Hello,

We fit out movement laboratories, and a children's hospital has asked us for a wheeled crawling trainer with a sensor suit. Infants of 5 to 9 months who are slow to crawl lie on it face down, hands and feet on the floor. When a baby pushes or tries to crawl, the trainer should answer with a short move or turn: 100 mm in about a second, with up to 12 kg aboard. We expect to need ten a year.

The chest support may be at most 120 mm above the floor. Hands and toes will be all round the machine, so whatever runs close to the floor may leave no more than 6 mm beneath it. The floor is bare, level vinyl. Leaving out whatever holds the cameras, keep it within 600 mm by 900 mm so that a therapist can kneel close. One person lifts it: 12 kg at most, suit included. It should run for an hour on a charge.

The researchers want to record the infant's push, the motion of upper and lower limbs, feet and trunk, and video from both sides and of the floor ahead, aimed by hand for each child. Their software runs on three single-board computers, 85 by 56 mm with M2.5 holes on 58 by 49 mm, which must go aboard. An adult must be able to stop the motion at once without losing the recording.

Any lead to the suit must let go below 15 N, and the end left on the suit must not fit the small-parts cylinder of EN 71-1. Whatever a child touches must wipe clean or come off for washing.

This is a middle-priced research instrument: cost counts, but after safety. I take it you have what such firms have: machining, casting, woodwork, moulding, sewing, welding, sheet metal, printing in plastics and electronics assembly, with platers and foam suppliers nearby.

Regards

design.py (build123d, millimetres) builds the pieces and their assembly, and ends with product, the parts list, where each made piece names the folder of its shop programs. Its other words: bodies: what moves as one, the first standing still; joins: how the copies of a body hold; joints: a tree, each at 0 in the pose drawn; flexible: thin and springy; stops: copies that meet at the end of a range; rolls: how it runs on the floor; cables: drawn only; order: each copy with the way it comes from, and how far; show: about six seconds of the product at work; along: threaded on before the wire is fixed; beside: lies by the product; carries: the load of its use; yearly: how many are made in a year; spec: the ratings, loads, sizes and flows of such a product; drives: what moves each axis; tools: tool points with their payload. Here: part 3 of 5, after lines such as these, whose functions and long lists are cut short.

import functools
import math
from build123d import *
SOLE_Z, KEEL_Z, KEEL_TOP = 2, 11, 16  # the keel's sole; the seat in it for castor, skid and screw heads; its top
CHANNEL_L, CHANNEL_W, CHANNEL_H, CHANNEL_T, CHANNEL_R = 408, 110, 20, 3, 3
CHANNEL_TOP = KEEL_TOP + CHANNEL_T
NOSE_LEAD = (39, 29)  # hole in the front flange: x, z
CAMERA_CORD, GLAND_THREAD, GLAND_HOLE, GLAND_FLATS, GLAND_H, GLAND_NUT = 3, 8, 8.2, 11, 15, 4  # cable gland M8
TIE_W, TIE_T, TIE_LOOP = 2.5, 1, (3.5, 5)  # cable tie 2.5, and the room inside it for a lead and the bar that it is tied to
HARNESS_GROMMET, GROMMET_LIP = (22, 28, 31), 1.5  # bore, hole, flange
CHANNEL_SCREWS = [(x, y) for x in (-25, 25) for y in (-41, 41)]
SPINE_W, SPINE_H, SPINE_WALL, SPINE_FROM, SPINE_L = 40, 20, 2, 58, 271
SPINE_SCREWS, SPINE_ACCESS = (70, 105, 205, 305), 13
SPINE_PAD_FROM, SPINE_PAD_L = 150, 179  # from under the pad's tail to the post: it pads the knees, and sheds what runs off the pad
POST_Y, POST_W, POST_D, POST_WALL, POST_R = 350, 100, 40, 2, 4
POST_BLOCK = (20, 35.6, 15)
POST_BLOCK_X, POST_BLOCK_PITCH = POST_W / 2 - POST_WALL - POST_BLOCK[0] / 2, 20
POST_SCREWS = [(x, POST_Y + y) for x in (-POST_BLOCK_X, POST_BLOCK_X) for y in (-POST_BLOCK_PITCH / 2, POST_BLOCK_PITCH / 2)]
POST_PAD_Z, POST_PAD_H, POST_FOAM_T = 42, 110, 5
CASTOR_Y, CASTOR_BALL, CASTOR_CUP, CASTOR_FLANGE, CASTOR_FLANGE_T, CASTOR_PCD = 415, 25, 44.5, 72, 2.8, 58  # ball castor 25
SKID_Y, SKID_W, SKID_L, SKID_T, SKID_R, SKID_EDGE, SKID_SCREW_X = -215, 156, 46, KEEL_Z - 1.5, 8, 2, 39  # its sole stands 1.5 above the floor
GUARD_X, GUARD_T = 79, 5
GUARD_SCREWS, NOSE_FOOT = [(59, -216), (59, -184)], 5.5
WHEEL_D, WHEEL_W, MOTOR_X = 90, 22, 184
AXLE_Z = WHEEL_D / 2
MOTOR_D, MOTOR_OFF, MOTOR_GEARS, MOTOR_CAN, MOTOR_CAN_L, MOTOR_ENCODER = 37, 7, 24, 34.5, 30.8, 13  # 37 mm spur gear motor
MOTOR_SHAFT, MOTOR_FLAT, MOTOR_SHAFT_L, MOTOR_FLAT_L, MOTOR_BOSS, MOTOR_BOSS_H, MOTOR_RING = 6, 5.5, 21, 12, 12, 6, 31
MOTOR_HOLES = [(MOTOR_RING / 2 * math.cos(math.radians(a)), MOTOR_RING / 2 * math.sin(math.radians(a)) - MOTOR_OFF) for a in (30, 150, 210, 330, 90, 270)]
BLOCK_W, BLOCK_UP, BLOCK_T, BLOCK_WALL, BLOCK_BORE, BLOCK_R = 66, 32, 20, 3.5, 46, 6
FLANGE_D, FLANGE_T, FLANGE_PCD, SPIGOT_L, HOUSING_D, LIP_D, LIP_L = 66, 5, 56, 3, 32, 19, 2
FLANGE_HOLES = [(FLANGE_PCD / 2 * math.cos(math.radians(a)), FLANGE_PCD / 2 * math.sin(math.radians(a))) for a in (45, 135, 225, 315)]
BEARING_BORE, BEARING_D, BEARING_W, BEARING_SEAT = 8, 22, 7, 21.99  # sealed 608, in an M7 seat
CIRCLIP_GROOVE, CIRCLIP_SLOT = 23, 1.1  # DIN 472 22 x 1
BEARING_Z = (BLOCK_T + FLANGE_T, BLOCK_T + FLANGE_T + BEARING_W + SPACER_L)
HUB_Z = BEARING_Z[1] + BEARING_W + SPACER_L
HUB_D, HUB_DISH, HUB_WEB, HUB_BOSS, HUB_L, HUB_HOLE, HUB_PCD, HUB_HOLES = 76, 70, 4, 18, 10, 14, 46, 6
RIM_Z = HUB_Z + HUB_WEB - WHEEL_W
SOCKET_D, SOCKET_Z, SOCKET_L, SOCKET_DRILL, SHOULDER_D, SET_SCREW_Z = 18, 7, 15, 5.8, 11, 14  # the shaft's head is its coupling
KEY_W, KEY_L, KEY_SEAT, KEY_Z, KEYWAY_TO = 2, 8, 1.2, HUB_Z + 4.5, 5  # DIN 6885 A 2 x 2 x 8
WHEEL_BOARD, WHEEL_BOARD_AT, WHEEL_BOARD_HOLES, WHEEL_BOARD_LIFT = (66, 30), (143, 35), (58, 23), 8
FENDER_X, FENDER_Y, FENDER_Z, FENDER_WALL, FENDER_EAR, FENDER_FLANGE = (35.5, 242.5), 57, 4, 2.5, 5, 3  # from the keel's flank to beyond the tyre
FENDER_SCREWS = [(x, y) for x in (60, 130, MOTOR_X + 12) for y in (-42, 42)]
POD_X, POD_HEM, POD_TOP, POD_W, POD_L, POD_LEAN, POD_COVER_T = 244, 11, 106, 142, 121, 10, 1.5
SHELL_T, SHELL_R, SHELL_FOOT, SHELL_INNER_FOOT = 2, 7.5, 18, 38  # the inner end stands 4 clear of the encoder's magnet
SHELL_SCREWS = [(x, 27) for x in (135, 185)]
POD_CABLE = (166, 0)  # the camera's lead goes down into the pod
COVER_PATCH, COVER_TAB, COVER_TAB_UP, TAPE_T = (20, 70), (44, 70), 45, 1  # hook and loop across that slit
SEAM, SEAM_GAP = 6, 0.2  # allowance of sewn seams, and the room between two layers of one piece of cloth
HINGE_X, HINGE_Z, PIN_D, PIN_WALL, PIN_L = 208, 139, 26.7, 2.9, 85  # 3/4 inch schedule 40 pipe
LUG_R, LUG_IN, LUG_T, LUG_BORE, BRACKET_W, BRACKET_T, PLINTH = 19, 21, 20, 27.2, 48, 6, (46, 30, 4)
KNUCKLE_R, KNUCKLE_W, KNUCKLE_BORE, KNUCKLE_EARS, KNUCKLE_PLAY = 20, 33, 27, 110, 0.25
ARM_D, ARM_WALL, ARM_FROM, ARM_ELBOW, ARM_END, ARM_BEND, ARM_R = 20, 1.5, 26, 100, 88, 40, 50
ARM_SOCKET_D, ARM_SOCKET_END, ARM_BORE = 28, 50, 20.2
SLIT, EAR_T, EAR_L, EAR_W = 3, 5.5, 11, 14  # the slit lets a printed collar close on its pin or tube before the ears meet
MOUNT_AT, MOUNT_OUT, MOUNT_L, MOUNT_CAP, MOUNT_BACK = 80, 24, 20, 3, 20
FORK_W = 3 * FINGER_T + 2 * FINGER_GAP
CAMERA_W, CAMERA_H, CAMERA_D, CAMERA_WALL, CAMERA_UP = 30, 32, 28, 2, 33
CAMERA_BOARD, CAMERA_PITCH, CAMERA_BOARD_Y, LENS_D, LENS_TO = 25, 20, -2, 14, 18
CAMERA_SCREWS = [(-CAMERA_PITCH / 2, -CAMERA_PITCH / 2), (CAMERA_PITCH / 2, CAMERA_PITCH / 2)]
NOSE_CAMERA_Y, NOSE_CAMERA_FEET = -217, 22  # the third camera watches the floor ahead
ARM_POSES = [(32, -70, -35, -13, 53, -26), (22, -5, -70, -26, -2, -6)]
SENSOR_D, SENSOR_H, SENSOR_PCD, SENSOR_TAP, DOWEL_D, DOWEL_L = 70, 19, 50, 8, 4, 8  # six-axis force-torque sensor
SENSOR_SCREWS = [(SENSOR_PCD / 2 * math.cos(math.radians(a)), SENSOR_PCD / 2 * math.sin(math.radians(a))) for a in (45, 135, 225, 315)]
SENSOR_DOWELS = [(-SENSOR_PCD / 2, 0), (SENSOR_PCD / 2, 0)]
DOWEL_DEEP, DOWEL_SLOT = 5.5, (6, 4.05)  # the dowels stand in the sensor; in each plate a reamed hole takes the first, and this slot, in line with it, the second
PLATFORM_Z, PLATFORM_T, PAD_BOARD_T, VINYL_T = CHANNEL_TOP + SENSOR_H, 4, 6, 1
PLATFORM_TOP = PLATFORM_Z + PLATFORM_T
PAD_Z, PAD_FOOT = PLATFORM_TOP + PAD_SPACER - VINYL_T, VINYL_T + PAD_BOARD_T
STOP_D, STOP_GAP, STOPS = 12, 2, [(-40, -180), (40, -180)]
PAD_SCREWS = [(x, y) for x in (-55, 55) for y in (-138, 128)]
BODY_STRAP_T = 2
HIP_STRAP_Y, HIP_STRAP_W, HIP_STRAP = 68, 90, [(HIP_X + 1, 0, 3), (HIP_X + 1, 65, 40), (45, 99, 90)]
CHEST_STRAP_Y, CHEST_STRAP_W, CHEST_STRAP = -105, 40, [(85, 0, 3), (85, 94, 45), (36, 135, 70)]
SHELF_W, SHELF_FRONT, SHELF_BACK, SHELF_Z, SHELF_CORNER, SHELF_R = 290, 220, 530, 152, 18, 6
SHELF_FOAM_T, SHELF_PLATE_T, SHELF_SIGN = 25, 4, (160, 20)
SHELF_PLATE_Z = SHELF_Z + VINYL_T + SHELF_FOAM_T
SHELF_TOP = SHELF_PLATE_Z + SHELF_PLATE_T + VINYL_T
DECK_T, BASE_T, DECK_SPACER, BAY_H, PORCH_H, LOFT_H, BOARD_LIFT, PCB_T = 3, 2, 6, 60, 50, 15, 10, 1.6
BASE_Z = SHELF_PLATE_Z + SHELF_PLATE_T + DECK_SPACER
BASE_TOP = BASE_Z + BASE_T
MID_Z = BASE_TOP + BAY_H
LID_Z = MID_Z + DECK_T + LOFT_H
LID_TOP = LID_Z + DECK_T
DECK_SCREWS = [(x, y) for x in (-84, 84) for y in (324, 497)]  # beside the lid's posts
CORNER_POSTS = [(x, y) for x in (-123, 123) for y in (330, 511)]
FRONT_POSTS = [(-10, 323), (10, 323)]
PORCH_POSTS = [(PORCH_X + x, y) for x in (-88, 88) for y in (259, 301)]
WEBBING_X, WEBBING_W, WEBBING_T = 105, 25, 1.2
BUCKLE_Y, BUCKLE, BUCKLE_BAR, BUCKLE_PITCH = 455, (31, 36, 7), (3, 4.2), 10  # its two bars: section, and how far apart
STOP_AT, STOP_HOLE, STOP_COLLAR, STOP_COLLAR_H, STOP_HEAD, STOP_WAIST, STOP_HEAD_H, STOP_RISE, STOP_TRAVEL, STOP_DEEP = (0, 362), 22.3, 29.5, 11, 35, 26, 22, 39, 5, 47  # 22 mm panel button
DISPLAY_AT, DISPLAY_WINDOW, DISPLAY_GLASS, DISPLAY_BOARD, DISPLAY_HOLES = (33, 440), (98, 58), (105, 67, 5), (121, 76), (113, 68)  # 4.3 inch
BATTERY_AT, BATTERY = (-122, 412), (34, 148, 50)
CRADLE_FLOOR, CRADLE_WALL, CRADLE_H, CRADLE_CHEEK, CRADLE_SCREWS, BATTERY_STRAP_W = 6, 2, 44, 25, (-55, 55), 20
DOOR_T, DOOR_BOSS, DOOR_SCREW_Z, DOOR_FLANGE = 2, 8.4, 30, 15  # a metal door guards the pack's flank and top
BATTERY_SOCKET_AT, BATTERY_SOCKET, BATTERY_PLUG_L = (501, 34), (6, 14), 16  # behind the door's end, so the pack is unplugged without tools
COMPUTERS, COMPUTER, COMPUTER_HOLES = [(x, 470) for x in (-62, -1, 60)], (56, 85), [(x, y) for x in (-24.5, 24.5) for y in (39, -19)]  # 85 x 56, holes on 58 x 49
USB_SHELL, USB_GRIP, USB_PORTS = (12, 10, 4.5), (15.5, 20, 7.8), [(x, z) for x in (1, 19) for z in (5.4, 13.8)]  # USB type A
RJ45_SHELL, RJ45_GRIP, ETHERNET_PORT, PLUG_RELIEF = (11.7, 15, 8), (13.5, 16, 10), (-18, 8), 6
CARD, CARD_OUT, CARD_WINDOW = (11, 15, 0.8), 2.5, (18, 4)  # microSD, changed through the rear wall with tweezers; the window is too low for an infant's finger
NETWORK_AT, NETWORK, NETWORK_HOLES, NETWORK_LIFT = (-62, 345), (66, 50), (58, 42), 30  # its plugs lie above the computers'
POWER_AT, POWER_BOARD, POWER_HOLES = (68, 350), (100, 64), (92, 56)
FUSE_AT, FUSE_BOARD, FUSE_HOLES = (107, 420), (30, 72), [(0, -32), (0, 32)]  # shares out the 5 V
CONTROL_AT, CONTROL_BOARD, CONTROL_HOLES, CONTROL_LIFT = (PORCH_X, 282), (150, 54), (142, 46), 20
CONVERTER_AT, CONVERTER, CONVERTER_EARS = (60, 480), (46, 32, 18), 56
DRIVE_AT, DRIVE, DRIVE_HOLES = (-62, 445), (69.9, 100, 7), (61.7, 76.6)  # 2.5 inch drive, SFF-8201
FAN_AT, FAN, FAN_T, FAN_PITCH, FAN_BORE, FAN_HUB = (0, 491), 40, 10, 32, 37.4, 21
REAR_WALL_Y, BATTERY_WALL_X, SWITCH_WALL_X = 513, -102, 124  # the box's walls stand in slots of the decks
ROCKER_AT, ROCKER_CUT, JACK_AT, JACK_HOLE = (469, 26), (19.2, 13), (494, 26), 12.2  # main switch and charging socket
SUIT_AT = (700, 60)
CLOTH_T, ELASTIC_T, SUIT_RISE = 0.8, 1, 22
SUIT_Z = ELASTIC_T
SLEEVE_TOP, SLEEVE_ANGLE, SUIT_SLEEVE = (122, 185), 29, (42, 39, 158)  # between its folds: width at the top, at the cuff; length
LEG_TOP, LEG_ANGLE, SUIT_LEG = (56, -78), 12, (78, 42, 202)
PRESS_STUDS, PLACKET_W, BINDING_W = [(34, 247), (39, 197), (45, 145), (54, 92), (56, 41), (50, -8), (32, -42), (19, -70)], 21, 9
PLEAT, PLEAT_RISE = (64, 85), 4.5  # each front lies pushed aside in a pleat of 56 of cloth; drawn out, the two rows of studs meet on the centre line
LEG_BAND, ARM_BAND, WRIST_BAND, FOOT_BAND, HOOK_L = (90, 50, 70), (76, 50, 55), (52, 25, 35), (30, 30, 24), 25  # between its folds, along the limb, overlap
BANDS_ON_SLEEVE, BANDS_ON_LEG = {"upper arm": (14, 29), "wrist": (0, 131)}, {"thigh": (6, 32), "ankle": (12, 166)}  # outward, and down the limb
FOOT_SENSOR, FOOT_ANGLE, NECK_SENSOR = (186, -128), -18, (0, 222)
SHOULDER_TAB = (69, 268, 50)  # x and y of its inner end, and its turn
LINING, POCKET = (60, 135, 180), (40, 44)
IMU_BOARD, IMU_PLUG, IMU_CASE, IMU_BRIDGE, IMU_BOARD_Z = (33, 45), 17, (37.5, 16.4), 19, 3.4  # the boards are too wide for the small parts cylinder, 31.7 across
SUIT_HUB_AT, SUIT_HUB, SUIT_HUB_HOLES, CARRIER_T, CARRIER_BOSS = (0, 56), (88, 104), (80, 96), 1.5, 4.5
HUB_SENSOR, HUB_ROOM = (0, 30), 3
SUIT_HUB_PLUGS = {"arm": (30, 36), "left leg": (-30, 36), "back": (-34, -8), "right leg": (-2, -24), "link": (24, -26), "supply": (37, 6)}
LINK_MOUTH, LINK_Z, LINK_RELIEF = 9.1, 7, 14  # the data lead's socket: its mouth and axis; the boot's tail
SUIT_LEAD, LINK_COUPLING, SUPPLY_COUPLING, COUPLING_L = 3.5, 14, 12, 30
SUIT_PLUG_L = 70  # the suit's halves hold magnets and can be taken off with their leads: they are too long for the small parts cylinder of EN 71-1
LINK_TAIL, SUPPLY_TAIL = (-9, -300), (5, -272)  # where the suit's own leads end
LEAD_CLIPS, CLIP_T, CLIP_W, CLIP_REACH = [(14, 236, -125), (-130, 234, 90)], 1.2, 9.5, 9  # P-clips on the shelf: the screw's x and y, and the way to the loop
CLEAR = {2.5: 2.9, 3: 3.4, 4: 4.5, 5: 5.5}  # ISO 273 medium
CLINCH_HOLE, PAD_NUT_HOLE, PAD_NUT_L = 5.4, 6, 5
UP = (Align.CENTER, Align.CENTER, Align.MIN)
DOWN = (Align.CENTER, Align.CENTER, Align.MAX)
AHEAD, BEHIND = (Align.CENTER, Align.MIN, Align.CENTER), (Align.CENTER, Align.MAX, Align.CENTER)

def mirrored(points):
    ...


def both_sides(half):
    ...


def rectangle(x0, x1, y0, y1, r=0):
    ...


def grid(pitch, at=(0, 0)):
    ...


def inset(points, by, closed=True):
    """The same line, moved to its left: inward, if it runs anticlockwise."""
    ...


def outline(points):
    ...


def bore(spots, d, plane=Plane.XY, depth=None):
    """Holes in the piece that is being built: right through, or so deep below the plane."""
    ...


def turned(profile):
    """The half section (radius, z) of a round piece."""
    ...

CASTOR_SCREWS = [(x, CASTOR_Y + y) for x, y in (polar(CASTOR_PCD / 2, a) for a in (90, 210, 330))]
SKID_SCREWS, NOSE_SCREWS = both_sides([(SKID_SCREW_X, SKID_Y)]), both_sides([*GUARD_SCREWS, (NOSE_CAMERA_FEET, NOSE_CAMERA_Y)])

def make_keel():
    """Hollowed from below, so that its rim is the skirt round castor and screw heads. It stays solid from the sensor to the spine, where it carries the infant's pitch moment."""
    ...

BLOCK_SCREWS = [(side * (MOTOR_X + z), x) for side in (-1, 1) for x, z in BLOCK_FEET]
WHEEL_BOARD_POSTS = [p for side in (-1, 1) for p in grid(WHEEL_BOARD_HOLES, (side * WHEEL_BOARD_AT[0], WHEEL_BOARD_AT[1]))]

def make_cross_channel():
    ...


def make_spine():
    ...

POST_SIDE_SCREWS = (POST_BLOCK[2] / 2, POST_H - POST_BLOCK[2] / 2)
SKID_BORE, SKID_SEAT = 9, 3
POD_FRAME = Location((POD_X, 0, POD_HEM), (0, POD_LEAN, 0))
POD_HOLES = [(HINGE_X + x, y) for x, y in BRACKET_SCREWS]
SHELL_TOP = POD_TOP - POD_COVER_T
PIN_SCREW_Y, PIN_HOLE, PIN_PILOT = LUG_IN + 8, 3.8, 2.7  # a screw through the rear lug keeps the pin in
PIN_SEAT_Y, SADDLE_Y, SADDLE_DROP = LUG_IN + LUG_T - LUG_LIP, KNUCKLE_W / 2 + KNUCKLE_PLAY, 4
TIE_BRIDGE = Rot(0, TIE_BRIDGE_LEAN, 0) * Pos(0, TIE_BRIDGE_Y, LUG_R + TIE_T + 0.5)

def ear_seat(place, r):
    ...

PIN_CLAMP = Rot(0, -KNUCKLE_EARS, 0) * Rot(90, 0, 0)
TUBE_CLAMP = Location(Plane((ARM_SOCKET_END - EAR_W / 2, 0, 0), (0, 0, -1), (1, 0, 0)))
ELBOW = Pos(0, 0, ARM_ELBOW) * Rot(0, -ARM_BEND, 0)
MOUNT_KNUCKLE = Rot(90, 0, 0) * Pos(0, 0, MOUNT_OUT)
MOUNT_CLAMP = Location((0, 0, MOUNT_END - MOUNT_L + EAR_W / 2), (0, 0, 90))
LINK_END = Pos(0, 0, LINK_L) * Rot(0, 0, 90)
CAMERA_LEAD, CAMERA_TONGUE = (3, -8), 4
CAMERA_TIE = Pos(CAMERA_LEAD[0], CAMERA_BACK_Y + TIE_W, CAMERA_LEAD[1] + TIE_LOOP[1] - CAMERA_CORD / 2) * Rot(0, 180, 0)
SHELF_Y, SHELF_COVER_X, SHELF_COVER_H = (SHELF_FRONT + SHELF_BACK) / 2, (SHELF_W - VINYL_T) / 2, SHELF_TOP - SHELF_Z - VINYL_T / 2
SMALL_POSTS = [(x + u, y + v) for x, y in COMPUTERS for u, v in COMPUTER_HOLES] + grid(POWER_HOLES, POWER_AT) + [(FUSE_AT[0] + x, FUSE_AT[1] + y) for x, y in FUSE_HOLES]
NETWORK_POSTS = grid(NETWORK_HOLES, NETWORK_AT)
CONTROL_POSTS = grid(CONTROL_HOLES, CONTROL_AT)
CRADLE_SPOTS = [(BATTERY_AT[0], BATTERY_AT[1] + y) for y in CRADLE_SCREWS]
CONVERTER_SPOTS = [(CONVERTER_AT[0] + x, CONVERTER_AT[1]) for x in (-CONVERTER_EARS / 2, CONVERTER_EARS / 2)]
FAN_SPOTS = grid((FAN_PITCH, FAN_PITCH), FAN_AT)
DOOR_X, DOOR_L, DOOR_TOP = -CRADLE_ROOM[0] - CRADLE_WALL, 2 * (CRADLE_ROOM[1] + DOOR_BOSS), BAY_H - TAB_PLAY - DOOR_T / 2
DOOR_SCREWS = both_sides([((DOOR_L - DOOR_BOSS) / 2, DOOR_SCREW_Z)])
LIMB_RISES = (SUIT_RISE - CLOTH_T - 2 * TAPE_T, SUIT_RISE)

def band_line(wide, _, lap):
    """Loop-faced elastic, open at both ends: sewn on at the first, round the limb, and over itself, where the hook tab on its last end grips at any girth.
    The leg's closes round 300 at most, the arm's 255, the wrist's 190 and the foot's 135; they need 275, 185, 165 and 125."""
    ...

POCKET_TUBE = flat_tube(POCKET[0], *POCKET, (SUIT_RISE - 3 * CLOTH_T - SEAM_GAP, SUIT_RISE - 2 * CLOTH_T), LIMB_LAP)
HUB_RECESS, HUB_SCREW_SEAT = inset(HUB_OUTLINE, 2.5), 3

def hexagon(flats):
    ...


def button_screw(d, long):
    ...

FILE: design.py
def grommet(sizes, sheet):
    inside, hole, flange = (d / 2 for d in sizes)
    with BuildPart() as part:
        lip = [(hole, sheet / 2), (flange, sheet / 2), (flange, sheet / 2 + GROMMET_LIP, 1), (inside, sheet / 2 + GROMMET_LIP)]
        revolve(turned([*lip, *[(r, -z, *rest) for r, z, *rest in lip[::-1]]]), Axis.Z)
    return part.part


def make_gland():
    """Its dome nut, and the seal that this squeezes onto the lead, are one with the body"""
    r = GLAND_FLATS / 2 - 0.3
    with BuildPart() as gland:
        revolve(turned([(0, -GLAND_THREAD), (GLAND_THREAD / 2, -GLAND_THREAD), (GLAND_THREAD / 2, 5), (r, 5), (r, GLAND_H, 3), (0, GLAND_H)]), Axis.Z)
        extrude(hexagon(GLAND_FLATS), 3)
        extrude(Plane.XY.offset(5) * hexagon(GLAND_FLATS), 6)
        bore([(0, 0)], CAMERA_CORD)
    return gland.part


def make_gland_nut():
    with BuildPart() as part:
        extrude(hexagon(GLAND_FLATS), GLAND_NUT)
        bore([(0, 0)], GLAND_THREAD)
    return part.part


def make_cable_tie():
    """Drawn round a bar that lies on z = 0 and the lead above it, both along y; its tail is cut off."""
    (w, h), r = TIE_LOOP, TIE_LOOP[0] / 2 - 0.3
    inside = [(-w / 2, 0), (w / 2, 0), (w / 2, h, r), (-w / 2, h, r)]
    with BuildPart() as tie:
        extrude(Plane.XZ * outline([(x, z, corner or TIE_T) for x, z, corner in inset(inside, -TIE_T)]), TIE_W / 2, both=True)
        with Locations((w / 2, 0, h / 2 + 1)):
            Box(3.4, TIE_W + 2, 3.4, align=(Align.MIN, Align.CENTER, Align.CENTER))
            Box(2 * 3.4, TIE_W + 0.2, 1.4, mode=Mode.SUBTRACT)  # the head's slot, with its pawl left out
        extrude(Plane.XZ * outline(inside), TIE_W, both=True, mode=Mode.SUBTRACT)
    return tie.part


CLIP_LOOP = Pos(CLIP_REACH, 0, CLIP_T + SUIT_LEAD / 2)

def make_lead_clip():
    with BuildPart() as clip:
        extrude(outline([(-CLIP_W / 2, -CLIP_W / 2, 4), (CLIP_REACH, -CLIP_W / 2), (CLIP_REACH, CLIP_W / 2), (-CLIP_W / 2, CLIP_W / 2, 4)]), 2 * CLIP_T)
        with Locations(CLIP_LOOP * Rot(90, 0, 0)):
            Cylinder(SUIT_LEAD / 2 + CLIP_T, CLIP_W)
            Cylinder(SUIT_LEAD / 2, CLIP_W, mode=Mode.SUBTRACT)
        bore([(0, 0)], CLEAR[3])
    return clip.part


def make_clinch_nut():
    with BuildPart() as part:
        revolve(turned([(2, -0.9), (CLINCH_HOLE / 2, -0.9), (CLINCH_HOLE / 2, 0), (3.95, 0), (3.95, 2), (2, 2)]), Axis.Z)
    return part.part


def standoff(d, long, stud=0):
    with BuildPart() as part:
        extrude(hexagon(d + 2.5), long)
        bore([(0, 0)], d, Plane.XY.offset(long), long if long <= 12 else 8)
        if stud:
            Cylinder(d / 2, stud, align=DOWN)
        elif long > 12:
            bore([(0, 0)], d, Plane.XY.offset(8), 8)
    return part.part


def make_key():
    with BuildPart() as key:
        with BuildSketch():
            SlotOverall(KEY_L, KEY_W)
        extrude(amount=KEY_W)
    return key.part


def make_circlip():
    r = CIRCLIP_GROOVE / 2
    with BuildPart() as clip:
        with BuildSketch():
            Circle(r)
            with Locations((0, -0.5)):
                Circle(r - 2, mode=Mode.SUBTRACT)
            with Locations((-4.5, -8.2), (4.5, -8.2)):
                Circle(2)
                Circle(1, mode=Mode.SUBTRACT)
            Rectangle(5.1, 2 * r, align=(Align.CENTER, Align.MAX), mode=Mode.SUBTRACT)
        extrude(amount=1)
    return clip.part


# ---- Bought units
def make_gear_motor():
    end = -MOTOR_GEARS - MOTOR_CAN_L
    with BuildPart() as motor:
        with Locations((0, -MOTOR_OFF, 0)):
            Cylinder(MOTOR_D / 2, MOTOR_GEARS, align=DOWN)
            Cylinder(MOTOR_CAN / 2, -end, align=DOWN)
        fillet(motor.edges().group_by(Axis.Z)[0], 2)
        bore(MOTOR_HOLES, 3, Plane.XY, 3)
        Cylinder((MOTOR_BOSS - 0.03) / 2, MOTOR_BOSS_H, align=UP)
        Cylinder(MOTOR_SHAFT / 2 + 0.03, 2 * MOTOR_BOSS_H, mode=Mode.SUBTRACT)
        with Locations((0, -MOTOR_OFF, end)):
            Cylinder(7, MOTOR_ENCODER, align=DOWN)  # rear bearing and the encoder's magnet
        with Locations((0, -MOTOR_OFF, end - 2.5)):
            Cylinder(MOTOR_CAN / 2 - 1, PCB_T, align=DOWN)  # the encoder's board
            with Locations((0, -11, 0)):
                Box(15, 6, 7, align=DOWN)  # socket for six wires
    return motor.part


def make_gear_motor_shaft():
    with BuildPart() as shaft:
        with Locations((0, 0, MOTOR_SHAFT_L)):
            Cylinder(MOTOR_SHAFT / 2, MOTOR_SHAFT_L + MOTOR_BOSS_H - 0.1, align=DOWN)
        chamfer(shaft.edges().group_by(Axis.Z)[-1], 0.5)
        with Locations((0, MOTOR_SHAFT / 2 - MOTOR_FLAT, MOTOR_SHAFT_L)):
            Box(MOTOR_SHAFT, MOTOR_SHAFT, MOTOR_FLAT_L, align=(Align.CENTER, Align.MAX, Align.MAX), mode=Mode.SUBTRACT)
    return shaft.part


def make_castor_housing():
    with BuildPart() as housing:
        revolve(turned([(0, -3.3), (12.4, -3.3), (CASTOR_CUP / 2, -CASTOR_FLANGE_T), (CASTOR_FLANGE / 2, -CASTOR_FLANGE_T), (CASTOR_FLANGE / 2, 0), (CASTOR_CUP / 2, 0), (CASTOR_CUP / 2, 30, 5), (0, 30)]), Axis.Z)
        with Locations((0, 0, CASTOR_BALL / 2 - KEEL_Z)):
            Sphere(CASTOR_BALL / 2 + 0.1, mode=Mode.SUBTRACT)
        bore([(x, y - CASTOR_Y) for x, y in CASTOR_SCREWS], CLEAR[5])
    return housing.part


def make_castor_ball():
    with BuildPart() as ball:
        with Locations((0, 0, CASTOR_BALL / 2 - KEEL_Z)):
            Sphere(CASTOR_BALL / 2)
    return ball.part


def make_force_sensor():
    r = SENSOR_D / 2
    with BuildPart() as sensor:
        revolve(turned([(0, 0), (r, 0), (r, 12), (r - 2, 12), (r - 2, 13), (r - 1, 13), (r - 1, SENSOR_H), (0, SENSOR_H)]), Axis.Z)  # base, measuring gap, tool plate
        for z in (SENSOR_TAP, SENSOR_H):
            bore(SENSOR_SCREWS, 5, Plane.XY.offset(z), SENSOR_TAP)
        for z in (DOWEL_DEEP, SENSOR_H):
            bore(SENSOR_DOWELS, DOWEL_D, Plane.XY.offset(z), DOWEL_DEEP)
        with Locations(Location((0, r - 1, 6), (-90, 0, 0))):
            Cylinder(4, 6, align=UP)  # its socket
    return sensor.part


def make_camera_module():
    with BuildPart() as camera:
        back = Plane.XZ.offset(-CAMERA_BOARD_Y)
        extrude(back * outline(rectangle(-CAMERA_BOARD / 2, CAMERA_BOARD / 2, -CAMERA_BOARD / 2, CAMERA_BOARD / 2, 1.5)), -PCB_T)
        with Locations(back):
            Box(13.5, 13.5, 9, align=DOWN)  # M12 lens holder
            Cylinder(LENS_D / 2 - 1, 14, align=DOWN)
            with Locations(CAMERA_LEAD):
                Box(7, 4, 3, align=UP)  # socket
        with Locations(Plane.XZ.offset(-LENS_TO)):
            Cylinder(LENS_D / 2, 10, align=UP)
            Cone(5, 3, 1.5, align=UP, mode=Mode.SUBTRACT)
        bore(grid((CAMERA_PITCH, CAMERA_PITCH)), 2.4, Plane.XZ)
    return camera.part


def make_stop_body():
    with BuildPart() as body:
        Cylinder(STOP_COLLAR / 2, STOP_COLLAR_H, align=UP)
        fillet(body.edges().group_by(Axis.Z)[-1], 1.2)
        Cylinder(11, 13, align=DOWN)
        bore([(0, 0)], 18.3, Plane.XY.offset(STOP_COLLAR_H), STOP_TRAVEL + 1)
    return body.part


def make_stop_head():
    under = STOP_RISE - STOP_HEAD_H
    with BuildPart() as head:
        revolve(turned([(0, STOP_COLLAR_H - 0.8), (9, STOP_COLLAR_H - 0.8), (9, under), (STOP_WAIST / 2, under, 1), (STOP_WAIST / 2, STOP_RISE - 13, 6),
                        (STOP_HEAD / 2, STOP_RISE - 6, 2), (STOP_HEAD / 2, STOP_RISE, 4), (0, STOP_RISE)]), Axis.Z)
    return head.part


def make_stop_contacts():
    with BuildPart() as contacts:
        with Locations((0, 0, -13)):
            Box(STOP_COLLAR, STOP_COLLAR, 6, align=DOWN)
            Box(20, 38, STOP_DEEP - 13, align=DOWN)  # two blocks
        bore(grid((10, 28)), 6.5, Plane.XY.offset(3 - STOP_DEEP), 3)  # screw terminals
    return contacts.part


def make_display_glass():
    with BuildPart() as glass:
        with Locations((0, 0, -DISPLAY_GLASS[2])):
            Box(*DISPLAY_GLASS[:2], DISPLAY_GLASS[2] - 0.5, align=UP)
    return glass.part


def make_display_board():
    with BuildPart() as board:
        with Locations((0, 0, -DISPLAY_GLASS[2])):
            Box(*DISPLAY_BOARD, PCB_T, align=DOWN)
            with Locations((DISPLAY_BOARD[0] / 2 - 5, -10, -PCB_T)):
                Box(10, 12, 4, align=DOWN)  # socket
        with Locations(*grid(DISPLAY_HOLES)):
            Cylinder(2.2, DISPLAY_GLASS[2], align=DOWN)
        bore(grid(DISPLAY_HOLES), 2.5)
    return board.part


def make_battery():
    with BuildPart() as pack:
        Box(*BATTERY, align=UP)
        fillet(pack.edges().filter_by(Axis.Y), 3)
    return pack.part


CARD_SEAT, SOCKET_FACE = (0, COMPUTER[1] / 2 + CARD_OUT, -0.9), -2 - COMPUTER[1] / 2


def make_computer_board():
    w, l = COMPUTER
    with BuildPart() as board:
        extrude(outline(rectangle(-w / 2, w / 2, -l / 2, l / 2, 3)), PCB_T)
        bore(COMPUTER_HOLES, 2.7)
        with Locations((24.5, 10, PCB_T)):
            Box(5, 51, 8.5, align=UP)  # 40-pin header
        with Locations((2, -4, PCB_T)):
            Box(14, 10, 1, align=UP)  # memory
        with Locations((0, l / 2 - 8, 0)):
            Box(14, 14, 1.8, align=DOWN)  # the card's socket
        with Locations(CARD_SEAT):
            Box(*CARD, align=BEHIND, mode=Mode.SUBTRACT)
    return board.part


def make_memory_card():
    with BuildPart() as card:
        Box(*CARD, align=BEHIND)
    return card.part


def moulded_plug(shell, grip):
    """It points along +y from its socket's mouth."""
    with BuildPart() as plug:
        Box(*grip, align=BEHIND)
        fillet(plug.edges().filter_by(Axis.Y), 1.5)
        Box(*shell, align=AHEAD)
        with Locations(Plane.XZ.offset(grip[1])):
            Cone(3.4, 2.6, PLUG_RELIEF, align=UP)
    return plug.part


def make_computer_sockets():
    with BuildPart() as sockets:
        for x, w, h in ((-18, 16, 13.5), (1, 14.5, 16), (19, 14.5, 16)):  # Ethernet and two USB stacks
            with Locations((x, 7.5 - COMPUTER[1] / 2, PCB_T)):
                Box(w, 19, h, align=UP)
        for shell, ports in ((RJ45_SHELL, [ETHERNET_PORT]), (USB_SHELL, USB_PORTS)):
            with Locations(*[(x, SOCKET_FACE, z) for x, z in ports]):
                Box(*shell, align=AHEAD, mode=Mode.SUBTRACT)
        with Locations((-8, 18 - COMPUTER[1] / 2, PCB_T)):
            Box(24, 3, 0.5, align=UP)
        with Locations((1, 15.5 - COMPUTER[1] / 2, PCB_T)):
            Box(38, 3, 0.5, align=UP)
    return sockets.part


def make_heat_sink():
    with BuildPart() as sink:
        Box(15, 15, 8, align=UP)
        with Locations((0, 0, 2.5)), GridLocations(3, 0, 4, 1):
            Box(1.8, 15, 6, align=UP, mode=Mode.SUBTRACT)
    return sink.part


NETWORK_PORTS = (-16, 0, 16)


def make_network_switch():
    with BuildPart() as switch:
        extrude(outline(rectangle(-NETWORK[0] / 2, NETWORK[0] / 2, -NETWORK[1] / 2, NETWORK[1] / 2, 2)), PCB_T)
        bore(grid(NETWORK_HOLES), 2.7)
        with Locations((0, NETWORK[1] / 2 - 10, PCB_T)):
            Box(49, 20, 13.5, align=UP)
        with Locations(*[(x, NETWORK[1] / 2, ETHERNET_PORT[1]) for x in NETWORK_PORTS]):
            Box(*RJ45_SHELL, align=BEHIND, mode=Mode.SUBTRACT)
        with Locations((0, -8, PCB_T)):
            Box(12, 12, 2, align=UP)
        with Locations((18, -18, PCB_T)):
            Box(8, 6, 7, align=UP)  # supply socket
    return switch.part


def make_converter():
    with BuildPart() as converter:
        Box(*CONVERTER, align=DOWN)
        with Locations((0, 0, -CONVERTER[2])), GridLocations(6, 0, 7, 1):
            Box(3, CONVERTER[1], 3, align=UP, mode=Mode.SUBTRACT)
        extrude(outline(rectangle(-CONVERTER_EARS / 2 - 5, CONVERTER_EARS / 2 + 5, -6, 6, 4)), -2)
        bore([(-CONVERTER_EARS / 2, 0), (CONVERTER_EARS / 2, 0)], CLEAR[3])
    return converter.part


def make_storage_drive():
    with BuildPart() as drive:
        extrude(outline(rectangle(-DRIVE[0] / 2, DRIVE[0] / 2, -DRIVE[1] / 2, DRIVE[1] / 2, 3)), DRIVE[2])
        bore(grid(DRIVE_HOLES), 3, Plane.XY.offset(4), 4)
    return drive.part


def make_fan_frame():
    with BuildPart() as frame:
        extrude(outline(rectangle(-FAN / 2, FAN / 2, -FAN / 2, FAN / 2, 3.4)), FAN_T)
        bore([(0, 0)], FAN_BORE)
        Cylinder(FAN_HUB / 2, 2, align=UP)
        with PolarLocations(FAN_BORE / 2 - 4.3, 3, -90):
            Box(10, 3.8, 2, align=UP)
        bore(grid((FAN_PITCH, FAN_PITCH)), 3.5)
    return frame.part


def make_fan_rotor():
    with BuildPart() as rotor:
        with Locations((0, 0, 6)):
            with PolarLocations(FAN_HUB / 2 + 2.5, 7):
                Box(9, 9, 0.8, rotation=(40, 0, 0))
            Cylinder(FAN_HUB / 2, 7.2)
            Cylinder(FAN_BORE / 2 - 0.6, 7.2, mode=Mode.INTERSECT)
    return rotor.part


def make_rocker_switch():
    with BuildPart() as switch:
        Box(19, 12.7, 11, align=DOWN)
        Box(21, 15, 2, align=UP)
        extrude(Plane.XZ * outline([(-8.3, 2), (8.3, 2), (8.3, 5.1), (-8.3, 3)]), 5, both=True)
        with Locations((-3.5, 0, -11), (3.5, 0, -11)):
            Box(0.8, 4.8, 6.1, align=DOWN)
    return switch.part


def make_charging_socket():
    """GX12, four pins: only the robot's own charger fits it, and that plug fits nothing else."""
    with BuildPart() as socket:
        revolve(turned([(0, -13), (4, -13), (4, -9), (6, -9), (6, 0), (7.5, 0), (7.5, 1.5), (6, 1.5), (6, 7), (4.7, 7), (4.7, -2), (0, -2)]), Axis.Z)
        with Locations(*[(x, y, -2) for x, y in grid((3.6, 3.6))]):
            Cylinder(0.5, 6, align=UP)
        with Locations((0, 4.5, -2)):
            Box(1.6, 1.4, 9, align=UP)  # key
    return socket.part


def make_battery_socket():
    w, h = BATTERY_SOCKET
    with BuildPart() as socket:
        Box(w, h, 12, align=DOWN)
        Box(w + 2, h + 4, 1.5, align=UP)
        with Locations((0, 0, 1.5)):
            Box(w - 2, h - 2, 9.5, align=DOWN, mode=Mode.SUBTRACT)
    return socket.part


def make_battery_plug():
    w, h = BATTERY_SOCKET
    with BuildPart() as plug:
        Box(w, h, BATTERY_PLUG_L - 1.5, align=UP)
        Box(w - 2, h - 2, 9, align=DOWN)
    return plug.part


def make_buckle():
    """Two bars between two cheeks, and a lip that presses the tail onto the strap."""
    (w, l, h), (bar, high), slot = BUCKLE, BUCKLE_BAR, WEBBING_W + 1
    with BuildPart() as buckle:
        extrude(outline(rectangle(-w / 2, w / 2, -l / 2, l / 2 - 6, 2)), h)
        Box(slot, l, h, align=UP, mode=Mode.SUBTRACT)
        for y in (-BUCKLE_PITCH / 2, BUCKLE_PITCH / 2):
            extrude(Plane.YZ * outline(rectangle(y - bar / 2, y + bar / 2, WEBBING_T, WEBBING_T + high, WEBBING_T)), slot / 2, both=True)
        extrude(Plane.YZ * outline(rectangle(-l / 2, 4 - l / 2, 2 * WEBBING_T + SEAM_GAP, h, 1)), slot / 2 + 0.5, both=True)
    return buckle.part


def make_socket_nut():
    with BuildPart() as part:
        extrude(hexagon(15), 2.5)
        bore([(0, 0)], 12)
    return part.part


def coupling_half(d, plug):
    """Its lead enters at z = 0. A shallow cone centres the halves and lets them tip apart; the socket, on the robot, has its contacts sunk."""
    r, long = d / 2, SUIT_PLUG_L if plug else COUPLING_L
    end = long + (1.5 if plug else -1.5)
    with BuildPart() as half:
        revolve(turned([(0, 0), (3, 0), (r, 12, 6), (r, long, 0.5), (r - 1.5, long), (r - 3, end), (0, end)]), Axis.Z)
        bore([(0, 0)], SUIT_LEAD, Plane.XY.offset(12), 12)
    return half.part


def make_link_boot():
    """The part of the data lead's plug that stands out of the hub's socket."""
    with BuildPart() as boot:
        Box(*RJ45_GRIP, align=BEHIND)
        fillet(boot.edges().filter_by(Axis.Y), 1.5)
        with Locations(Plane.XZ.offset(RJ45_GRIP[1])):
            Cone(4.5, 3, LINK_RELIEF, align=UP)
        bore([(0, 0)], SUIT_LEAD, Plane.XZ)
    return boot.part


def make_stud_cap():
    with BuildPart() as cap:
        revolve(turned([(0, -2 * CLOTH_T - 1), (1.15, -2 * CLOTH_T - 1), (1.15, 0), (5, 0), (5, 1.4, 0.65), (3.2, 1.4, 0.65), (3.2, 0.4), (0, 0.4)]), Axis.Z)
    return cap.part


def make_stud_socket():
    with BuildPart() as socket:
        revolve(turned([(1.15, 0), (4.6, 0), (4.6, 1.3, 0.5), (2.8, 1.3), (2.8, 2.6), (2, 2.6), (2, 1), (1.15, 1)]), Axis.Z)
    return socket.part


def make_stud_ball():
    with BuildPart() as stud:
        revolve(turned([(1.15, 0), (4.5, 0), (4.5, 0.6, 0.25), (1.6, 0.6), (1.9, 2.2, 0.4), (1.15, 2.2)]), Axis.Z)
    return stud.part


# ---- Where the copies lie. Of each pair the left one comes first.
FLIP = Rot(180, 0, 0)
HALF_TURN = Rot(0, 0, 180)
SIDES = [HALF_TURN, Location()]


def at(spots, z, turn=Location()):
    return [Pos(x, y, z) * turn for x, y in spots]


def on(frames, *places):
    return [frame * place for frame in frames for place in places]


def arm_frames(side, lift, twist, swivel, *knuckles):
    root = side * Pos(HINGE_X, 0, HINGE_Z)
    tube = root * Rot(0, 90 - lift, 0) * Rot(0, 0, twist)
    mount = tube * ELBOW * Pos(0, 0, MOUNT_AT) * Rot(0, 0, swivel)
    forks, links = [mount * MOUNT_KNUCKLE], []
    for angle in knuckles:
        links.append(forks[-1] * Rot(angle, 0, 0))
        forks.append(links[-1] * LINK_END)
    return {"root": root, "knuckle": root * Rot(0, -lift, 0), "tube": tube, "mount": mount, "forks": forks[:3], "links": links[:2], "camera": links[2]}


ARMS = [arm_frames(side, *pose) for side, pose in zip(SIDES, ARM_POSES)]
ROOTS, KNUCKLES, TUBES, MOUNTS, CAMERA_CASES = ([arm[part] for arm in ARMS] for part in ("root", "knuckle", "tube", "mount", "camera"))
FORKS = [fork for arm in ARMS for fork in arm["forks"]]
HINGES = [Pos(side * HINGE_X, 0, HINGE_Z) for side in (-1, 1)]
NOSE_CAMERA = Location((0, NOSE_CAMERA_Y, KEEL_TOP + CAMERA_H / 2), (0, 0, 180))
CAMERAS = [*on(CAMERA_CASES, Pos(0, 0, CAMERA_UP)), NOSE_CAMERA]
EAR_SEATS = [seat for arm in ARMS for seat in (ear_seat(arm["knuckle"] * PIN_CLAMP, KNUCKLE_R), ear_seat(arm["knuckle"] * TUBE_CLAMP, ARM_SOCKET_D / 2), ear_seat(arm["mount"] * MOUNT_CLAMP, ARM_SOCKET_D / 2))]
INNER_ELBOWS, OUTER_ELBOWS = on(TUBES, Pos(0, 0, ARM_ELBOW) * Rot(0, 180, 0)), on(TUBES, ELBOW * Rot(0, 0, 180))
DRIVES = on(SIDES, Location(Plane((MOTOR_X, 0, AXLE_Z), (0, -1, 0), (1, 0, 0))))
POST_SIDES = [Location((side * POST_W / 2, POST_Y, KEEL_TOP + z), (0, side * 90, 0)) for z in POST_SIDE_SCREWS for side in (-1, 1)]
BOARD_Z, CONTROL_Z = BASE_TOP + BOARD_LIFT, BASE_TOP + CONTROL_LIFT
WHEEL_BOARDS = [Pos(x * WHEEL_BOARD_AT[0], WHEEL_BOARD_AT[1], CHANNEL_TOP + WHEEL_BOARD_LIFT) * side for x, side in zip((-1, 1), SIDES)]
STOP = Pos(*STOP_AT, LID_TOP)
SWITCH_FACE = Pos(SWITCH_WALL_X + DECK_T, 0, BASE_TOP) * Location(Plane.YZ)
BATTERY_FACE = Pos(BATTERY_WALL_X, 0, BASE_TOP) * Location(Plane.YZ)
BATTERY_INLET = BATTERY_FACE * Pos(*BATTERY_SOCKET_AT) * FLIP
DOOR_SEATS = [Pos(*BATTERY_AT, BASE_TOP) * Location((DOOR_X, y, z), (0, -90, 0)) for y, z in DOOR_SCREWS]
COMPUTER_BOARDS, NETWORK_BOARD = at(COMPUTERS, BOARD_Z), Pos(*NETWORK_AT, BASE_TOP + NETWORK_LIFT)
USB_USED = {"nose camera": (1, 0), "left camera": (1, 1), "right camera": (1, 2), "drive": (1, 3), "control": (2, 0), "display": (2, 3)}  # computer, port
USB_PLUGS = {name: COMPUTER_BOARDS[n] * Pos(USB_PORTS[k][0], SOCKET_FACE, USB_PORTS[k][1]) for name, (n, k) in USB_USED.items()}
NETWORK_PLUGS = [*on(COMPUTER_BOARDS, Pos(ETHERNET_PORT[0], SOCKET_FACE, ETHERNET_PORT[1])), *[NETWORK_BOARD * Pos(x, NETWORK[1] / 2, ETHERNET_PORT[1]) * HALF_TURN for x in NETWORK_PORTS]]
STRAP_Z = PAD_Z - BODY_STRAP_T / 2
POD_ENDS = on(SIDES, POD_FRAME * Location(Plane.YZ) * Pos(0, COVER_TAB_UP))
POD_GLANDS, NOSE_GLAND = on(SIDES, Pos(*POD_CABLE, SHELL_TOP)), Location((NOSE_LEAD[0], -CHANNEL_W / 2, NOSE_LEAD[1]), (90, 0, 0))
CLIPS, ARM_TIE = [Location((x, y, SHELF_TOP), (0, 0, turn)) for x, y, turn in LEAD_CLIPS], HINGES[0] * TIE_BRIDGE


def pointing(start, heading):
    return Location(Plane(start, z_dir=heading))


# The robot's halves of the couplings: one hangs from its clip over the shelf's edge, the other lies on the hip strap.
LINK_SOCKET, SUPPLY_SOCKET = pointing((24, 213, 184), (2, -6, -2)), pointing((-12, 34, STRAP_Z + HIP_STRAP[-1][1] + 1.5 * BODY_STRAP_T + SEAM_GAP + SUPPLY_COUPLING / 2), (4, 3, 0))

SUIT = Pos(*SUIT_AT, 0)
CLOTH_FLOOR, CLOTH_TOP = SUIT_Z + CLOTH_T, SUIT_Z + SUIT_RISE + CLOTH_T
LIMB_FLOOR, POCKET_FLOOR, FOOT_FLOOR = CLOTH_TOP - LIMB_RISES[0], CLOTH_TOP - POCKET_TUBE[1][0][3], band_line(*FOOT_BAND)[-1][1] + ELASTIC_T / 2
SLEEVES, LEGS = ([SUIT * Location((side * x, y, 0), (0, 0, side * angle)) for side in (-1, 1)] for (x, y), angle in ((SLEEVE_TOP, SLEEVE_ANGLE), (LEG_TOP, LEG_ANGLE)))
SUIT_HUB_FRAME = SUIT * Pos(*SUIT_HUB_AT, CLOTH_FLOOR)
SUIT_BOARD = SUIT_HUB_FRAME * Pos(0, 0, CARRIER_T + CARRIER_BOSS)
FLAP_TOP = CLOTH_TOP + 2 * PLEAT_RISE
FEET = [SUIT * Location((side * FOOT_SENSOR[0], FOOT_SENSOR[1], FOOT_FLOOR), (0, 0, side * FOOT_ANGLE)) * HALF_TURN for side in (-1, 1)]
LIMB_MIDDLES = on(SLEEVES, Pos(0, -SUIT_SLEEVE[2] / 2, CLOTH_FLOOR)) + on(LEGS, Pos(0, -SUIT_LEG[2] / 2, CLOTH_FLOOR))
# Upper arms and forearms, thighs and shanks, upper back, hub, feet. Each is turned so that its +y, the inlet, faces the ribbon that comes from the hub.
IMUS = [*on(SLEEVES, *[Pos(0, -down, LIMB_FLOOR) for _, down in BANDS_ON_SLEEVE.values()]), *on(LEGS, *[Pos(0, -down, LIMB_FLOOR) for _, down in BANDS_ON_LEG.values()]),
        SUIT * Pos(*NECK_SENSOR, POCKET_FLOOR) * HALF_TURN, SUIT_BOARD * Pos(*HUB_SENSOR, PCB_T + HUB_ROOM + CARRIER_T) * HALF_TURN, *FEET]


def bands(limbs, spot):
    return [limb * side * Pos(spot[0], sign * spot[1]) for limb, side, sign in zip(limbs, SIDES, (1, -1))]


def hook_tabs(frames, sizes):
    return on(frames, Pos(band_line(*sizes)[-1][0], 0, CLOTH_TOP + ELASTIC_T))


LEG_BANDS = bands(LEGS, BANDS_ON_LEG["thigh"]) + bands(LEGS, BANDS_ON_LEG["ankle"])
ARM_BANDS, WRIST_BANDS = bands(SLEEVES, BANDS_ON_SLEEVE["upper arm"]), bands(SLEEVES, BANDS_ON_SLEEVE["wrist"])
FOOT_BANDS, LEFT_STUDS = on(FEET, Rot(0, 180, 0)), mirrored(PRESS_STUDS)
LINK_PLUG, SUPPLY_PLUG = (SUIT * pointing((*end, d / 2), (0, -1, 0)) for end, d in ((LINK_TAIL, LINK_COUPLING), (SUPPLY_TAIL, SUPPLY_COUPLING)))

AT = {
    "Keel": at([(0, 0)], SOLE_Z),
    "Cross channel": at([(0, 0)], KEEL_TOP),
    "Channel screw": at(CHANNEL_SCREWS, CHANNEL_TOP),
    "Lead gland": [*POD_GLANDS, NOSE_GLAND],
    "Gland nut": [*on(POD_GLANDS, Pos(0, 0, -SHELL_T) * FLIP), NOSE_GLAND * Pos(0, 0, -CHANNEL_T) * FLIP],
    "Spine": at([(0, SPINE_FROM)], KEEL_TOP + SPINE_H / 2),
    "Spine screw": at([(0, y) for y in SPINE_SCREWS], KEEL_TOP + SPINE_WALL),
    "Spine foam": at([(0, SPINE_PAD_FROM + (SPINE_PAD_L + VINYL_T) / 2)], KEEL_TOP),
    "Spine cover": at([(0, SPINE_PAD_FROM + SPINE_PAD_L / 2)], KEEL_TOP),
    "Castor housing": at([(0, CASTOR_Y)], KEEL_Z),
    "Castor ball": at([(0, CASTOR_Y)], KEEL_Z),
    "Castor screw": at(CASTOR_SCREWS, KEEL_Z - CASTOR_FLANGE_T, FLIP),
    "Skid": at([(0, SKID_Y)], KEEL_Z, FLIP),
    "Skid screw": at(SKID_SCREWS, KEEL_Z - SKID_SEAT, FLIP),
    "Left guard holder": [Location()],
    "Right guard holder": [Location()],
    "Guard": [Location(Plane.YZ.offset(x)) for x in (-GUARD_X - GUARD_T, GUARD_X)],
    "Nose screw": at(NOSE_SCREWS, KEEL_TOP + NOSE_FOOT),
    "Post": at([(0, POST_Y)], KEEL_TOP),
    "Post block": [p for z in (KEEL_TOP, SHELF_PLATE_Z - POST_BLOCK[2]) for p in at(both_sides([(-POST_BLOCK_X, POST_Y)]), z)],
    "Post foot screw": at(POST_SCREWS, KEEL_Z, FLIP),
    "Post side screw": POST_SIDES,
    "Post foam": at([(0, POST_Y)], POST_PAD_Z + VINYL_T),
    "Post cover": at([(0, POST_Y)], POST_PAD_Z),
    "Motor block": DRIVES,
    "Block screw": at(BLOCK_SCREWS, KEEL_TOP, FLIP),
    "Gear motor": DRIVES,
    "Gear motor shaft": DRIVES,
    "Motor screw": on(DRIVES, *at(MOTOR_HOLES[:4], BLOCK_WALL)),
    "Bearing housing": DRIVES,
    "Housing screw": on(DRIVES, *at(FLANGE_HOLES, BLOCK_T + FLANGE_T)),
    "Bearing outer ring": on(DRIVES, *[Pos(0, 0, z) for z in BEARING_Z]),
    "Bearing inner ring": on(DRIVES, *[Pos(0, 0, z) for z in BEARING_Z]),
    "Bearing spacer": on(DRIVES, *[Pos(0, 0, z + BEARING_W) for z in BEARING_Z]),
    "Circlip": on(DRIVES, Pos(0, 0, BEARING_Z[0] - 1)),
    "Wheel shaft": DRIVES,
    "Coupling set screw": on(DRIVES, Location((0, MOTOR_SHAFT / 2 - MOTOR_FLAT - 6, SET_SCREW_Z), (90, 0, 0))),
    "Wheel key": on(DRIVES, Location((BEARING_BORE / 2 - KEY_SEAT, 0, KEY_Z), (0, 90, 0))),
    "Wheel hub": DRIVES,
    "Tyre": on(DRIVES, Pos(0, 0, RIM_Z)),

    "Wheel washer": on(DRIVES, Pos(0, 0, HUB_Z + HUB_L)),
    "Wheel screw": on(DRIVES, Pos(0, 0, HUB_Z + HUB_L + 1)),
    "Fender": SIDES,
    "Fender screw": on(SIDES, *at(FENDER_SCREWS, KEEL_TOP - FENDER_EAR, FLIP)),
    "Wheel board": WHEEL_BOARDS,
    "Wheel board standoff": at(WHEEL_BOARD_POSTS, CHANNEL_TOP),
    "Wheel board foot screw": at(WHEEL_BOARD_POSTS, KEEL_TOP, FLIP),
    "Wheel board screw": at(WHEEL_BOARD_POSTS, CHANNEL_TOP + WHEEL_BOARD_LIFT + PCB_T),
    "Pod shell": SIDES,
    "Shell screw": on(SIDES, *[Location((x, side * (CHANNEL_W / 2 + SHELL_T), z), (-side * 90, 0, 0)) for side in (-1, 1) for x, z in SHELL_SCREWS]),
    "Clinch nut": on(SIDES, *at(POD_HOLES, SHELL_TOP - SHELL_T, FLIP)),
    "Pod cover": SIDES,
    "Cover patch": on(POD_ENDS, *[Pos(side * (COVER_TAB[0] - COVER_PATCH[0]) / 2, 0) for side in (-1, 1)]),
    "Cover tab": on(POD_ENDS, Pos(0, 0, TAPE_T)),
    "Hinge bracket": HINGES,
    "Bracket screw": on(SIDES, *at(POD_HOLES, POD_TOP + BRACKET_T)),
    "Hinge pin": on(HINGES, Location((0, PIN_SEAT_Y, 0), (90, 0, 0))),
    "Pin screw": on(HINGES, Pos(0, PIN_SCREW_Y, LUG_R - 1.5)),
    "Arm knuckle": KNUCKLES,
    "Clamp screw": EAR_SEATS,
    "Clamp nut": on(EAR_SEATS, Pos(0, 0, 2 - 2 * EAR_T - SLIT) * FLIP * Rot(0, 0, 30)),
    "Arm tube": TUBES,
    "Inner arm foam": INNER_ELBOWS,
    "Outer arm foam": OUTER_ELBOWS,
    "Inner arm sleeve": INNER_ELBOWS,
    "Outer arm sleeve": OUTER_ELBOWS,
    "Camera mount": MOUNTS,
    "Camera link": [link for arm in ARMS for link in arm["links"]],
    "Thumb screw": on(FORKS, Location((-FORK_W / 2, 0, 0), (0, -90, 0))),
    "Thumb screw nut": on(FORKS, Location(Plane.YZ.offset(FORK_W / 2))),
    "Camera case": CAMERA_CASES,
    "Nose camera case": [NOSE_CAMERA],
    "Camera module": CAMERAS,
    "Camera back": CAMERAS,
    "Cable tie": [*on(CAMERAS, CAMERA_TIE), ARM_TIE],
    "Camera screw": on(CAMERAS, *[Location((x, -CAMERA_D / 2, z), (90, 0, 0)) for x, z in CAMERA_SCREWS]),
    "Force sensor": at([(0, 0)], CHANNEL_TOP),
    "Sensor dowel": at(SENSOR_DOWELS, CHANNEL_TOP + DOWEL_DEEP - DOWEL_L) + at(SENSOR_DOWELS, PLATFORM_Z - DOWEL_DEEP),
    "Sensor foot screw": at(SENSOR_SCREWS, KEEL_Z, FLIP),
    "Platform screw": at(SENSOR_SCREWS, PLATFORM_TOP),
    "Overload stop": at(STOPS, KEEL_TOP),
    "Overload stop screw": at(STOPS, KEEL_Z, FLIP),
    "Platform": at([(0, 0)], PLATFORM_Z),
    "Pad spacer": at(PAD_SCREWS, PLATFORM_TOP),
    "Pad underside": at([(0, 0)], PAD_Z + PAD_FOOT, Rot(0, 180, 0)),
    "Pad board": at([(0, 0)], PAD_Z + VINYL_T),
    "Pad nut": at(PAD_SCREWS, PAD_Z + PAD_FOOT),
    "Pad screw": at(PAD_SCREWS, PLATFORM_Z, FLIP),
    "Left bolster": at([(0, 0)], PAD_Z),
    "Right bolster": at([(0, 0)], PAD_Z),
    "Pad wedge": at([(0, 0)], PAD_Z),
    "Pad cover": at([(0, 0)], PAD_Z),
    "Wedge boxing": at([(0, 0)], PAD_Z),
    "Left bolster top": at([(0, 0)], PAD_Z),
    "Right bolster top": at([(0, 0)], PAD_Z),
    "Left bolster boxing": at([(0, 0)], PAD_Z),
    "Right bolster boxing": at([(0, 0)], PAD_Z),
    "Hip strap": at([(0, HIP_STRAP_Y)], STRAP_Z),
    "Chest strap": at([(0, CHEST_STRAP_Y)], STRAP_Z),
    "Shelf underside": at([(0, 0)], SHELF_Z),
    "Shelf foam": at([(0, 0)], SHELF_Z + VINYL_T),
    "Shelf plate": at([(0, 0)], SHELF_PLATE_Z),
    "Harness grommet": at([(0, POST_Y)], SHELF_PLATE_Z + SHELF_PLATE_T / 2),
    "Shelf screw": at(POST_SCREWS, SHELF_PLATE_Z + SHELF_PLATE_T),
    "Shelf cover": at([(0, SHELF_Y)], SHELF_Z),
    "Shelf sign": [Location((0, SHELF_BACK, SHELF_Z + 15), (-90, 0, 0))],
    "Lead clip": CLIPS,
    "Clip screw": on(CLIPS, Pos(0, 0, 2 * CLIP_T)),
    "Deck spacer": at(DECK_SCREWS, BASE_Z - DECK_SPACER),
    "Base deck": at([(0, 0)], BASE_Z),
    "Deck grommet": at([(0, POST_Y)], BASE_Z + BASE_T / 2),
    "Deck screw": at(DECK_SCREWS, BASE_TOP),
    "Bay standoff": at(CORNER_POSTS + FRONT_POSTS, BASE_TOP),
    "Porch standoff": at(PORCH_POSTS, BASE_TOP),
    "Standoff foot screw": at(CORNER_POSTS + FRONT_POSTS + PORCH_POSTS, BASE_Z, FLIP),
    "Board standoff": at(SMALL_POSTS, BASE_TOP),
    "Control board standoff": at(CONTROL_POSTS, BASE_TOP),
    "Switch standoff": at(NETWORK_POSTS, BASE_TOP),
    "Board foot screw": at(SMALL_POSTS + CONTROL_POSTS + NETWORK_POSTS, BASE_Z, FLIP),
    "Board screw": at(SMALL_POSTS, BOARD_Z + PCB_T) + at(CONTROL_POSTS, CONTROL_Z + PCB_T) + at(NETWORK_POSTS, BASE_TOP + NETWORK_LIFT + PCB_T),
    "Computer": COMPUTER_BOARDS,
    "Computer sockets": COMPUTER_BOARDS,
    "Computer heat sink": at([(x, y + 13) for x, y in COMPUTERS], BOARD_Z + PCB_T),
    "Memory card": on(COMPUTER_BOARDS, Pos(*CARD_SEAT)),
    "USB plug": list(USB_PLUGS.values()),
    "Network switch": [NETWORK_BOARD],
    "Network plug": NETWORK_PLUGS,
    "Power board": at([POWER_AT], BOARD_Z),
    "Fuse board": at([FUSE_AT], BOARD_Z),
    "Control board": at([CONTROL_AT], CONTROL_Z),
    "Battery cradle": at([BATTERY_AT], BASE_TOP),
    "Cradle insert": at(CRADLE_SPOTS, BASE_TOP, FLIP),
    "Cradle screw": at(CRADLE_SPOTS, BASE_Z, FLIP),
    "Battery": at([BATTERY_AT], BASE_TOP + CRADLE_FLOOR),
    "Battery strap": at([BATTERY_AT], BASE_TOP),
    "Battery door": at([BATTERY_AT], BASE_TOP),
    "Door insert": DOOR_SEATS,
    "Door screw": on(DOOR_SEATS, Pos(0, 0, DOOR_T)),
    "Rear wall": [Pos(0, REAR_WALL_Y + DECK_T, BASE_TOP) * Location(Plane.XZ)],
    "Battery wall": [BATTERY_FACE],
    "Battery socket": [BATTERY_INLET],
    "Battery plug": [BATTERY_INLET * Pos(0, 0, 1.5)],
    "Switch wall": [SWITCH_FACE * Pos(0, 0, -DECK_T)],
    "Main switch": [SWITCH_FACE * Pos(*ROCKER_AT)],
    "Charging socket": [SWITCH_FACE * Pos(*JACK_AT)],
    "Socket nut": [SWITCH_FACE * Pos(*JACK_AT, -DECK_T) * FLIP],
    "Middle deck": at([(0, 0)], MID_Z),
    "Converter": at([CONVERTER_AT], MID_Z),
    "Converter screw": at(CONVERTER_SPOTS, MID_Z + DECK_T),
    "Converter nut": at(CONVERTER_SPOTS, MID_Z - 2, FLIP),
    "Fan frame": at([FAN_AT], MID_Z - FAN_T),
    "Fan rotor": at([FAN_AT], MID_Z - FAN_T),
    "Fan screw": at(FAN_SPOTS, MID_Z + DECK_T),
    "Fan nut": at(FAN_SPOTS, MID_Z - FAN_T, FLIP),
    "Storage drive": at([DRIVE_AT], MID_Z + DECK_T),
    "Storage screw": at(grid(DRIVE_HOLES, DRIVE_AT), MID_Z, FLIP),
    "Loft standoff": at(CORNER_POSTS, MID_Z + DECK_T),
    "Middle deck screw": at(FRONT_POSTS, MID_Z + DECK_T),
    "Lid": at([(0, 0)], LID_Z),
    "Lid screw": at(CORNER_POSTS, LID_TOP),
    "Stop button body": [STOP],
    "Stop button head": [STOP],
    "Stop button nut": [STOP * Pos(0, 0, -DECK_T) * FLIP],
    "Stop button contacts": [STOP],
    "Display glass": at([DISPLAY_AT], LID_Z),
    "Display board": at([DISPLAY_AT], LID_Z),
    "Display screw": at(grid(DISPLAY_HOLES, DISPLAY_AT), LID_TOP),
    "Porch roof": at([(0, 0)], BASE_TOP + PORCH_H),
    "Roof screw": at(PORCH_POSTS, BASE_TOP + PORCH_H + DECK_T),
    "Left stack strap": at([(-WEBBING_X, 0)], 0),
    "Right stack strap": at([(WEBBING_X, 0)], 0),
    "Strap buckle": at(both_sides([(-WEBBING_X, BUCKLE_Y)]), LID_TOP),
    "Suit back": [SUIT * Pos(0, 0, SUIT_Z)],
    "Left suit front": [SUIT * Pos(0, 0, CLOTH_TOP)],
    "Right suit front": [SUIT * Pos(0, 0, CLOTH_TOP)],
    "Placket band": [SUIT * Location((0, 0, FLAP_TOP + CLOTH_T), (0, 180, 0)), SUIT * Pos(0, 0, FLAP_TOP)],
    "Suit sleeve": on(SLEEVES, Pos(0, 0, CLOTH_TOP)),
    "Suit leg": on(LEGS, Pos(0, 0, CLOTH_TOP)),
    "Limb hook tape": LIMB_MIDDLES,
    "Limb loop tape": on(LIMB_MIDDLES, Pos(0, 0, TAPE_T)),
    "Leg band": LEG_BANDS,
    "Arm band": ARM_BANDS,
    "Wrist band": WRIST_BANDS,
    "Foot band": FOOT_BANDS,
    "Wide hook tab": hook_tabs(LEG_BANDS, LEG_BAND) + hook_tabs(ARM_BANDS, ARM_BAND),
    "Narrow hook tab": hook_tabs(WRIST_BANDS, WRIST_BAND) + hook_tabs(FOOT_BANDS, FOOT_BAND),
    "Shoulder tab": [SUIT * Location((side * SHOULDER_TAB[0], SHOULDER_TAB[1], 0), (0, 0, 90 - side * SHOULDER_TAB[2])) for side in (-1, 1)],
    "Spine lining": [SUIT * Pos(0, LINING[2], CLOTH_FLOOR)],
    "Neck pocket": [SUIT * Pos(NECK_SENSOR[0], NECK_SENSOR[1] + POCKET[1] / 2, CLOTH_TOP)],
    "Press stud cap": on([SUIT], *at(PRESS_STUDS, FLAP_TOP + CLOTH_T)),
    "Press stud socket": on([SUIT], *at(PRESS_STUDS, FLAP_TOP - CLOTH_T, FLIP)),
    "Press stud post": on([SUIT], *at(LEFT_STUDS, FLAP_TOP - CLOTH_T, FLIP)),
    "Press stud ball": on([SUIT], *at(LEFT_STUDS, FLAP_TOP + CLOTH_T)),
    "Hub carrier": [SUIT_HUB_FRAME],
    "Suit hub board": [SUIT_BOARD],
    "Hub cover": [SUIT_BOARD * Pos(0, 0, PCB_T)],
    "Hub screw": on([SUIT_BOARD], *at(grid(SUIT_HUB_HOLES), PCB_T + HUB_SCREW_SEAT)),
    "Sensor case": IMUS,
    "Sensor board": on(IMUS, Pos(0, 0, IMU_BOARD_Z)),
    "Link socket": [LINK_SOCKET],
    "Link plug": [LINK_PLUG],
    "Supply socket": [SUPPLY_SOCKET],
    "Supply plug": [SUPPLY_PLUG],
    "Link boot": [SUIT_BOARD * Pos(*SUIT_HUB_PLUGS["link"]) * Pos(0, -LINK_MOUTH, PCB_T + LINK_Z)],
}


def placed(name, piece):
    return [place * piece for place in AT[name]]


if __name__ == "__main__":
    assembly = Compound(children=[
        *placed("Keel", make_keel()),  # Keel
        *placed("Cross channel", make_cross_channel()),  # Cross channel
        *placed("Channel screw", button_screw(5, 12)),  # Channel screw
        *placed("Lead gland", make_gland()),  # Lead gland
        *placed("Gland nut", make_gland_nut()),  # Gland nut
        *placed("Spine", make_spine()),  # Spine
        *placed("Spine screw", button_screw(5, 10)),  # Spine screw
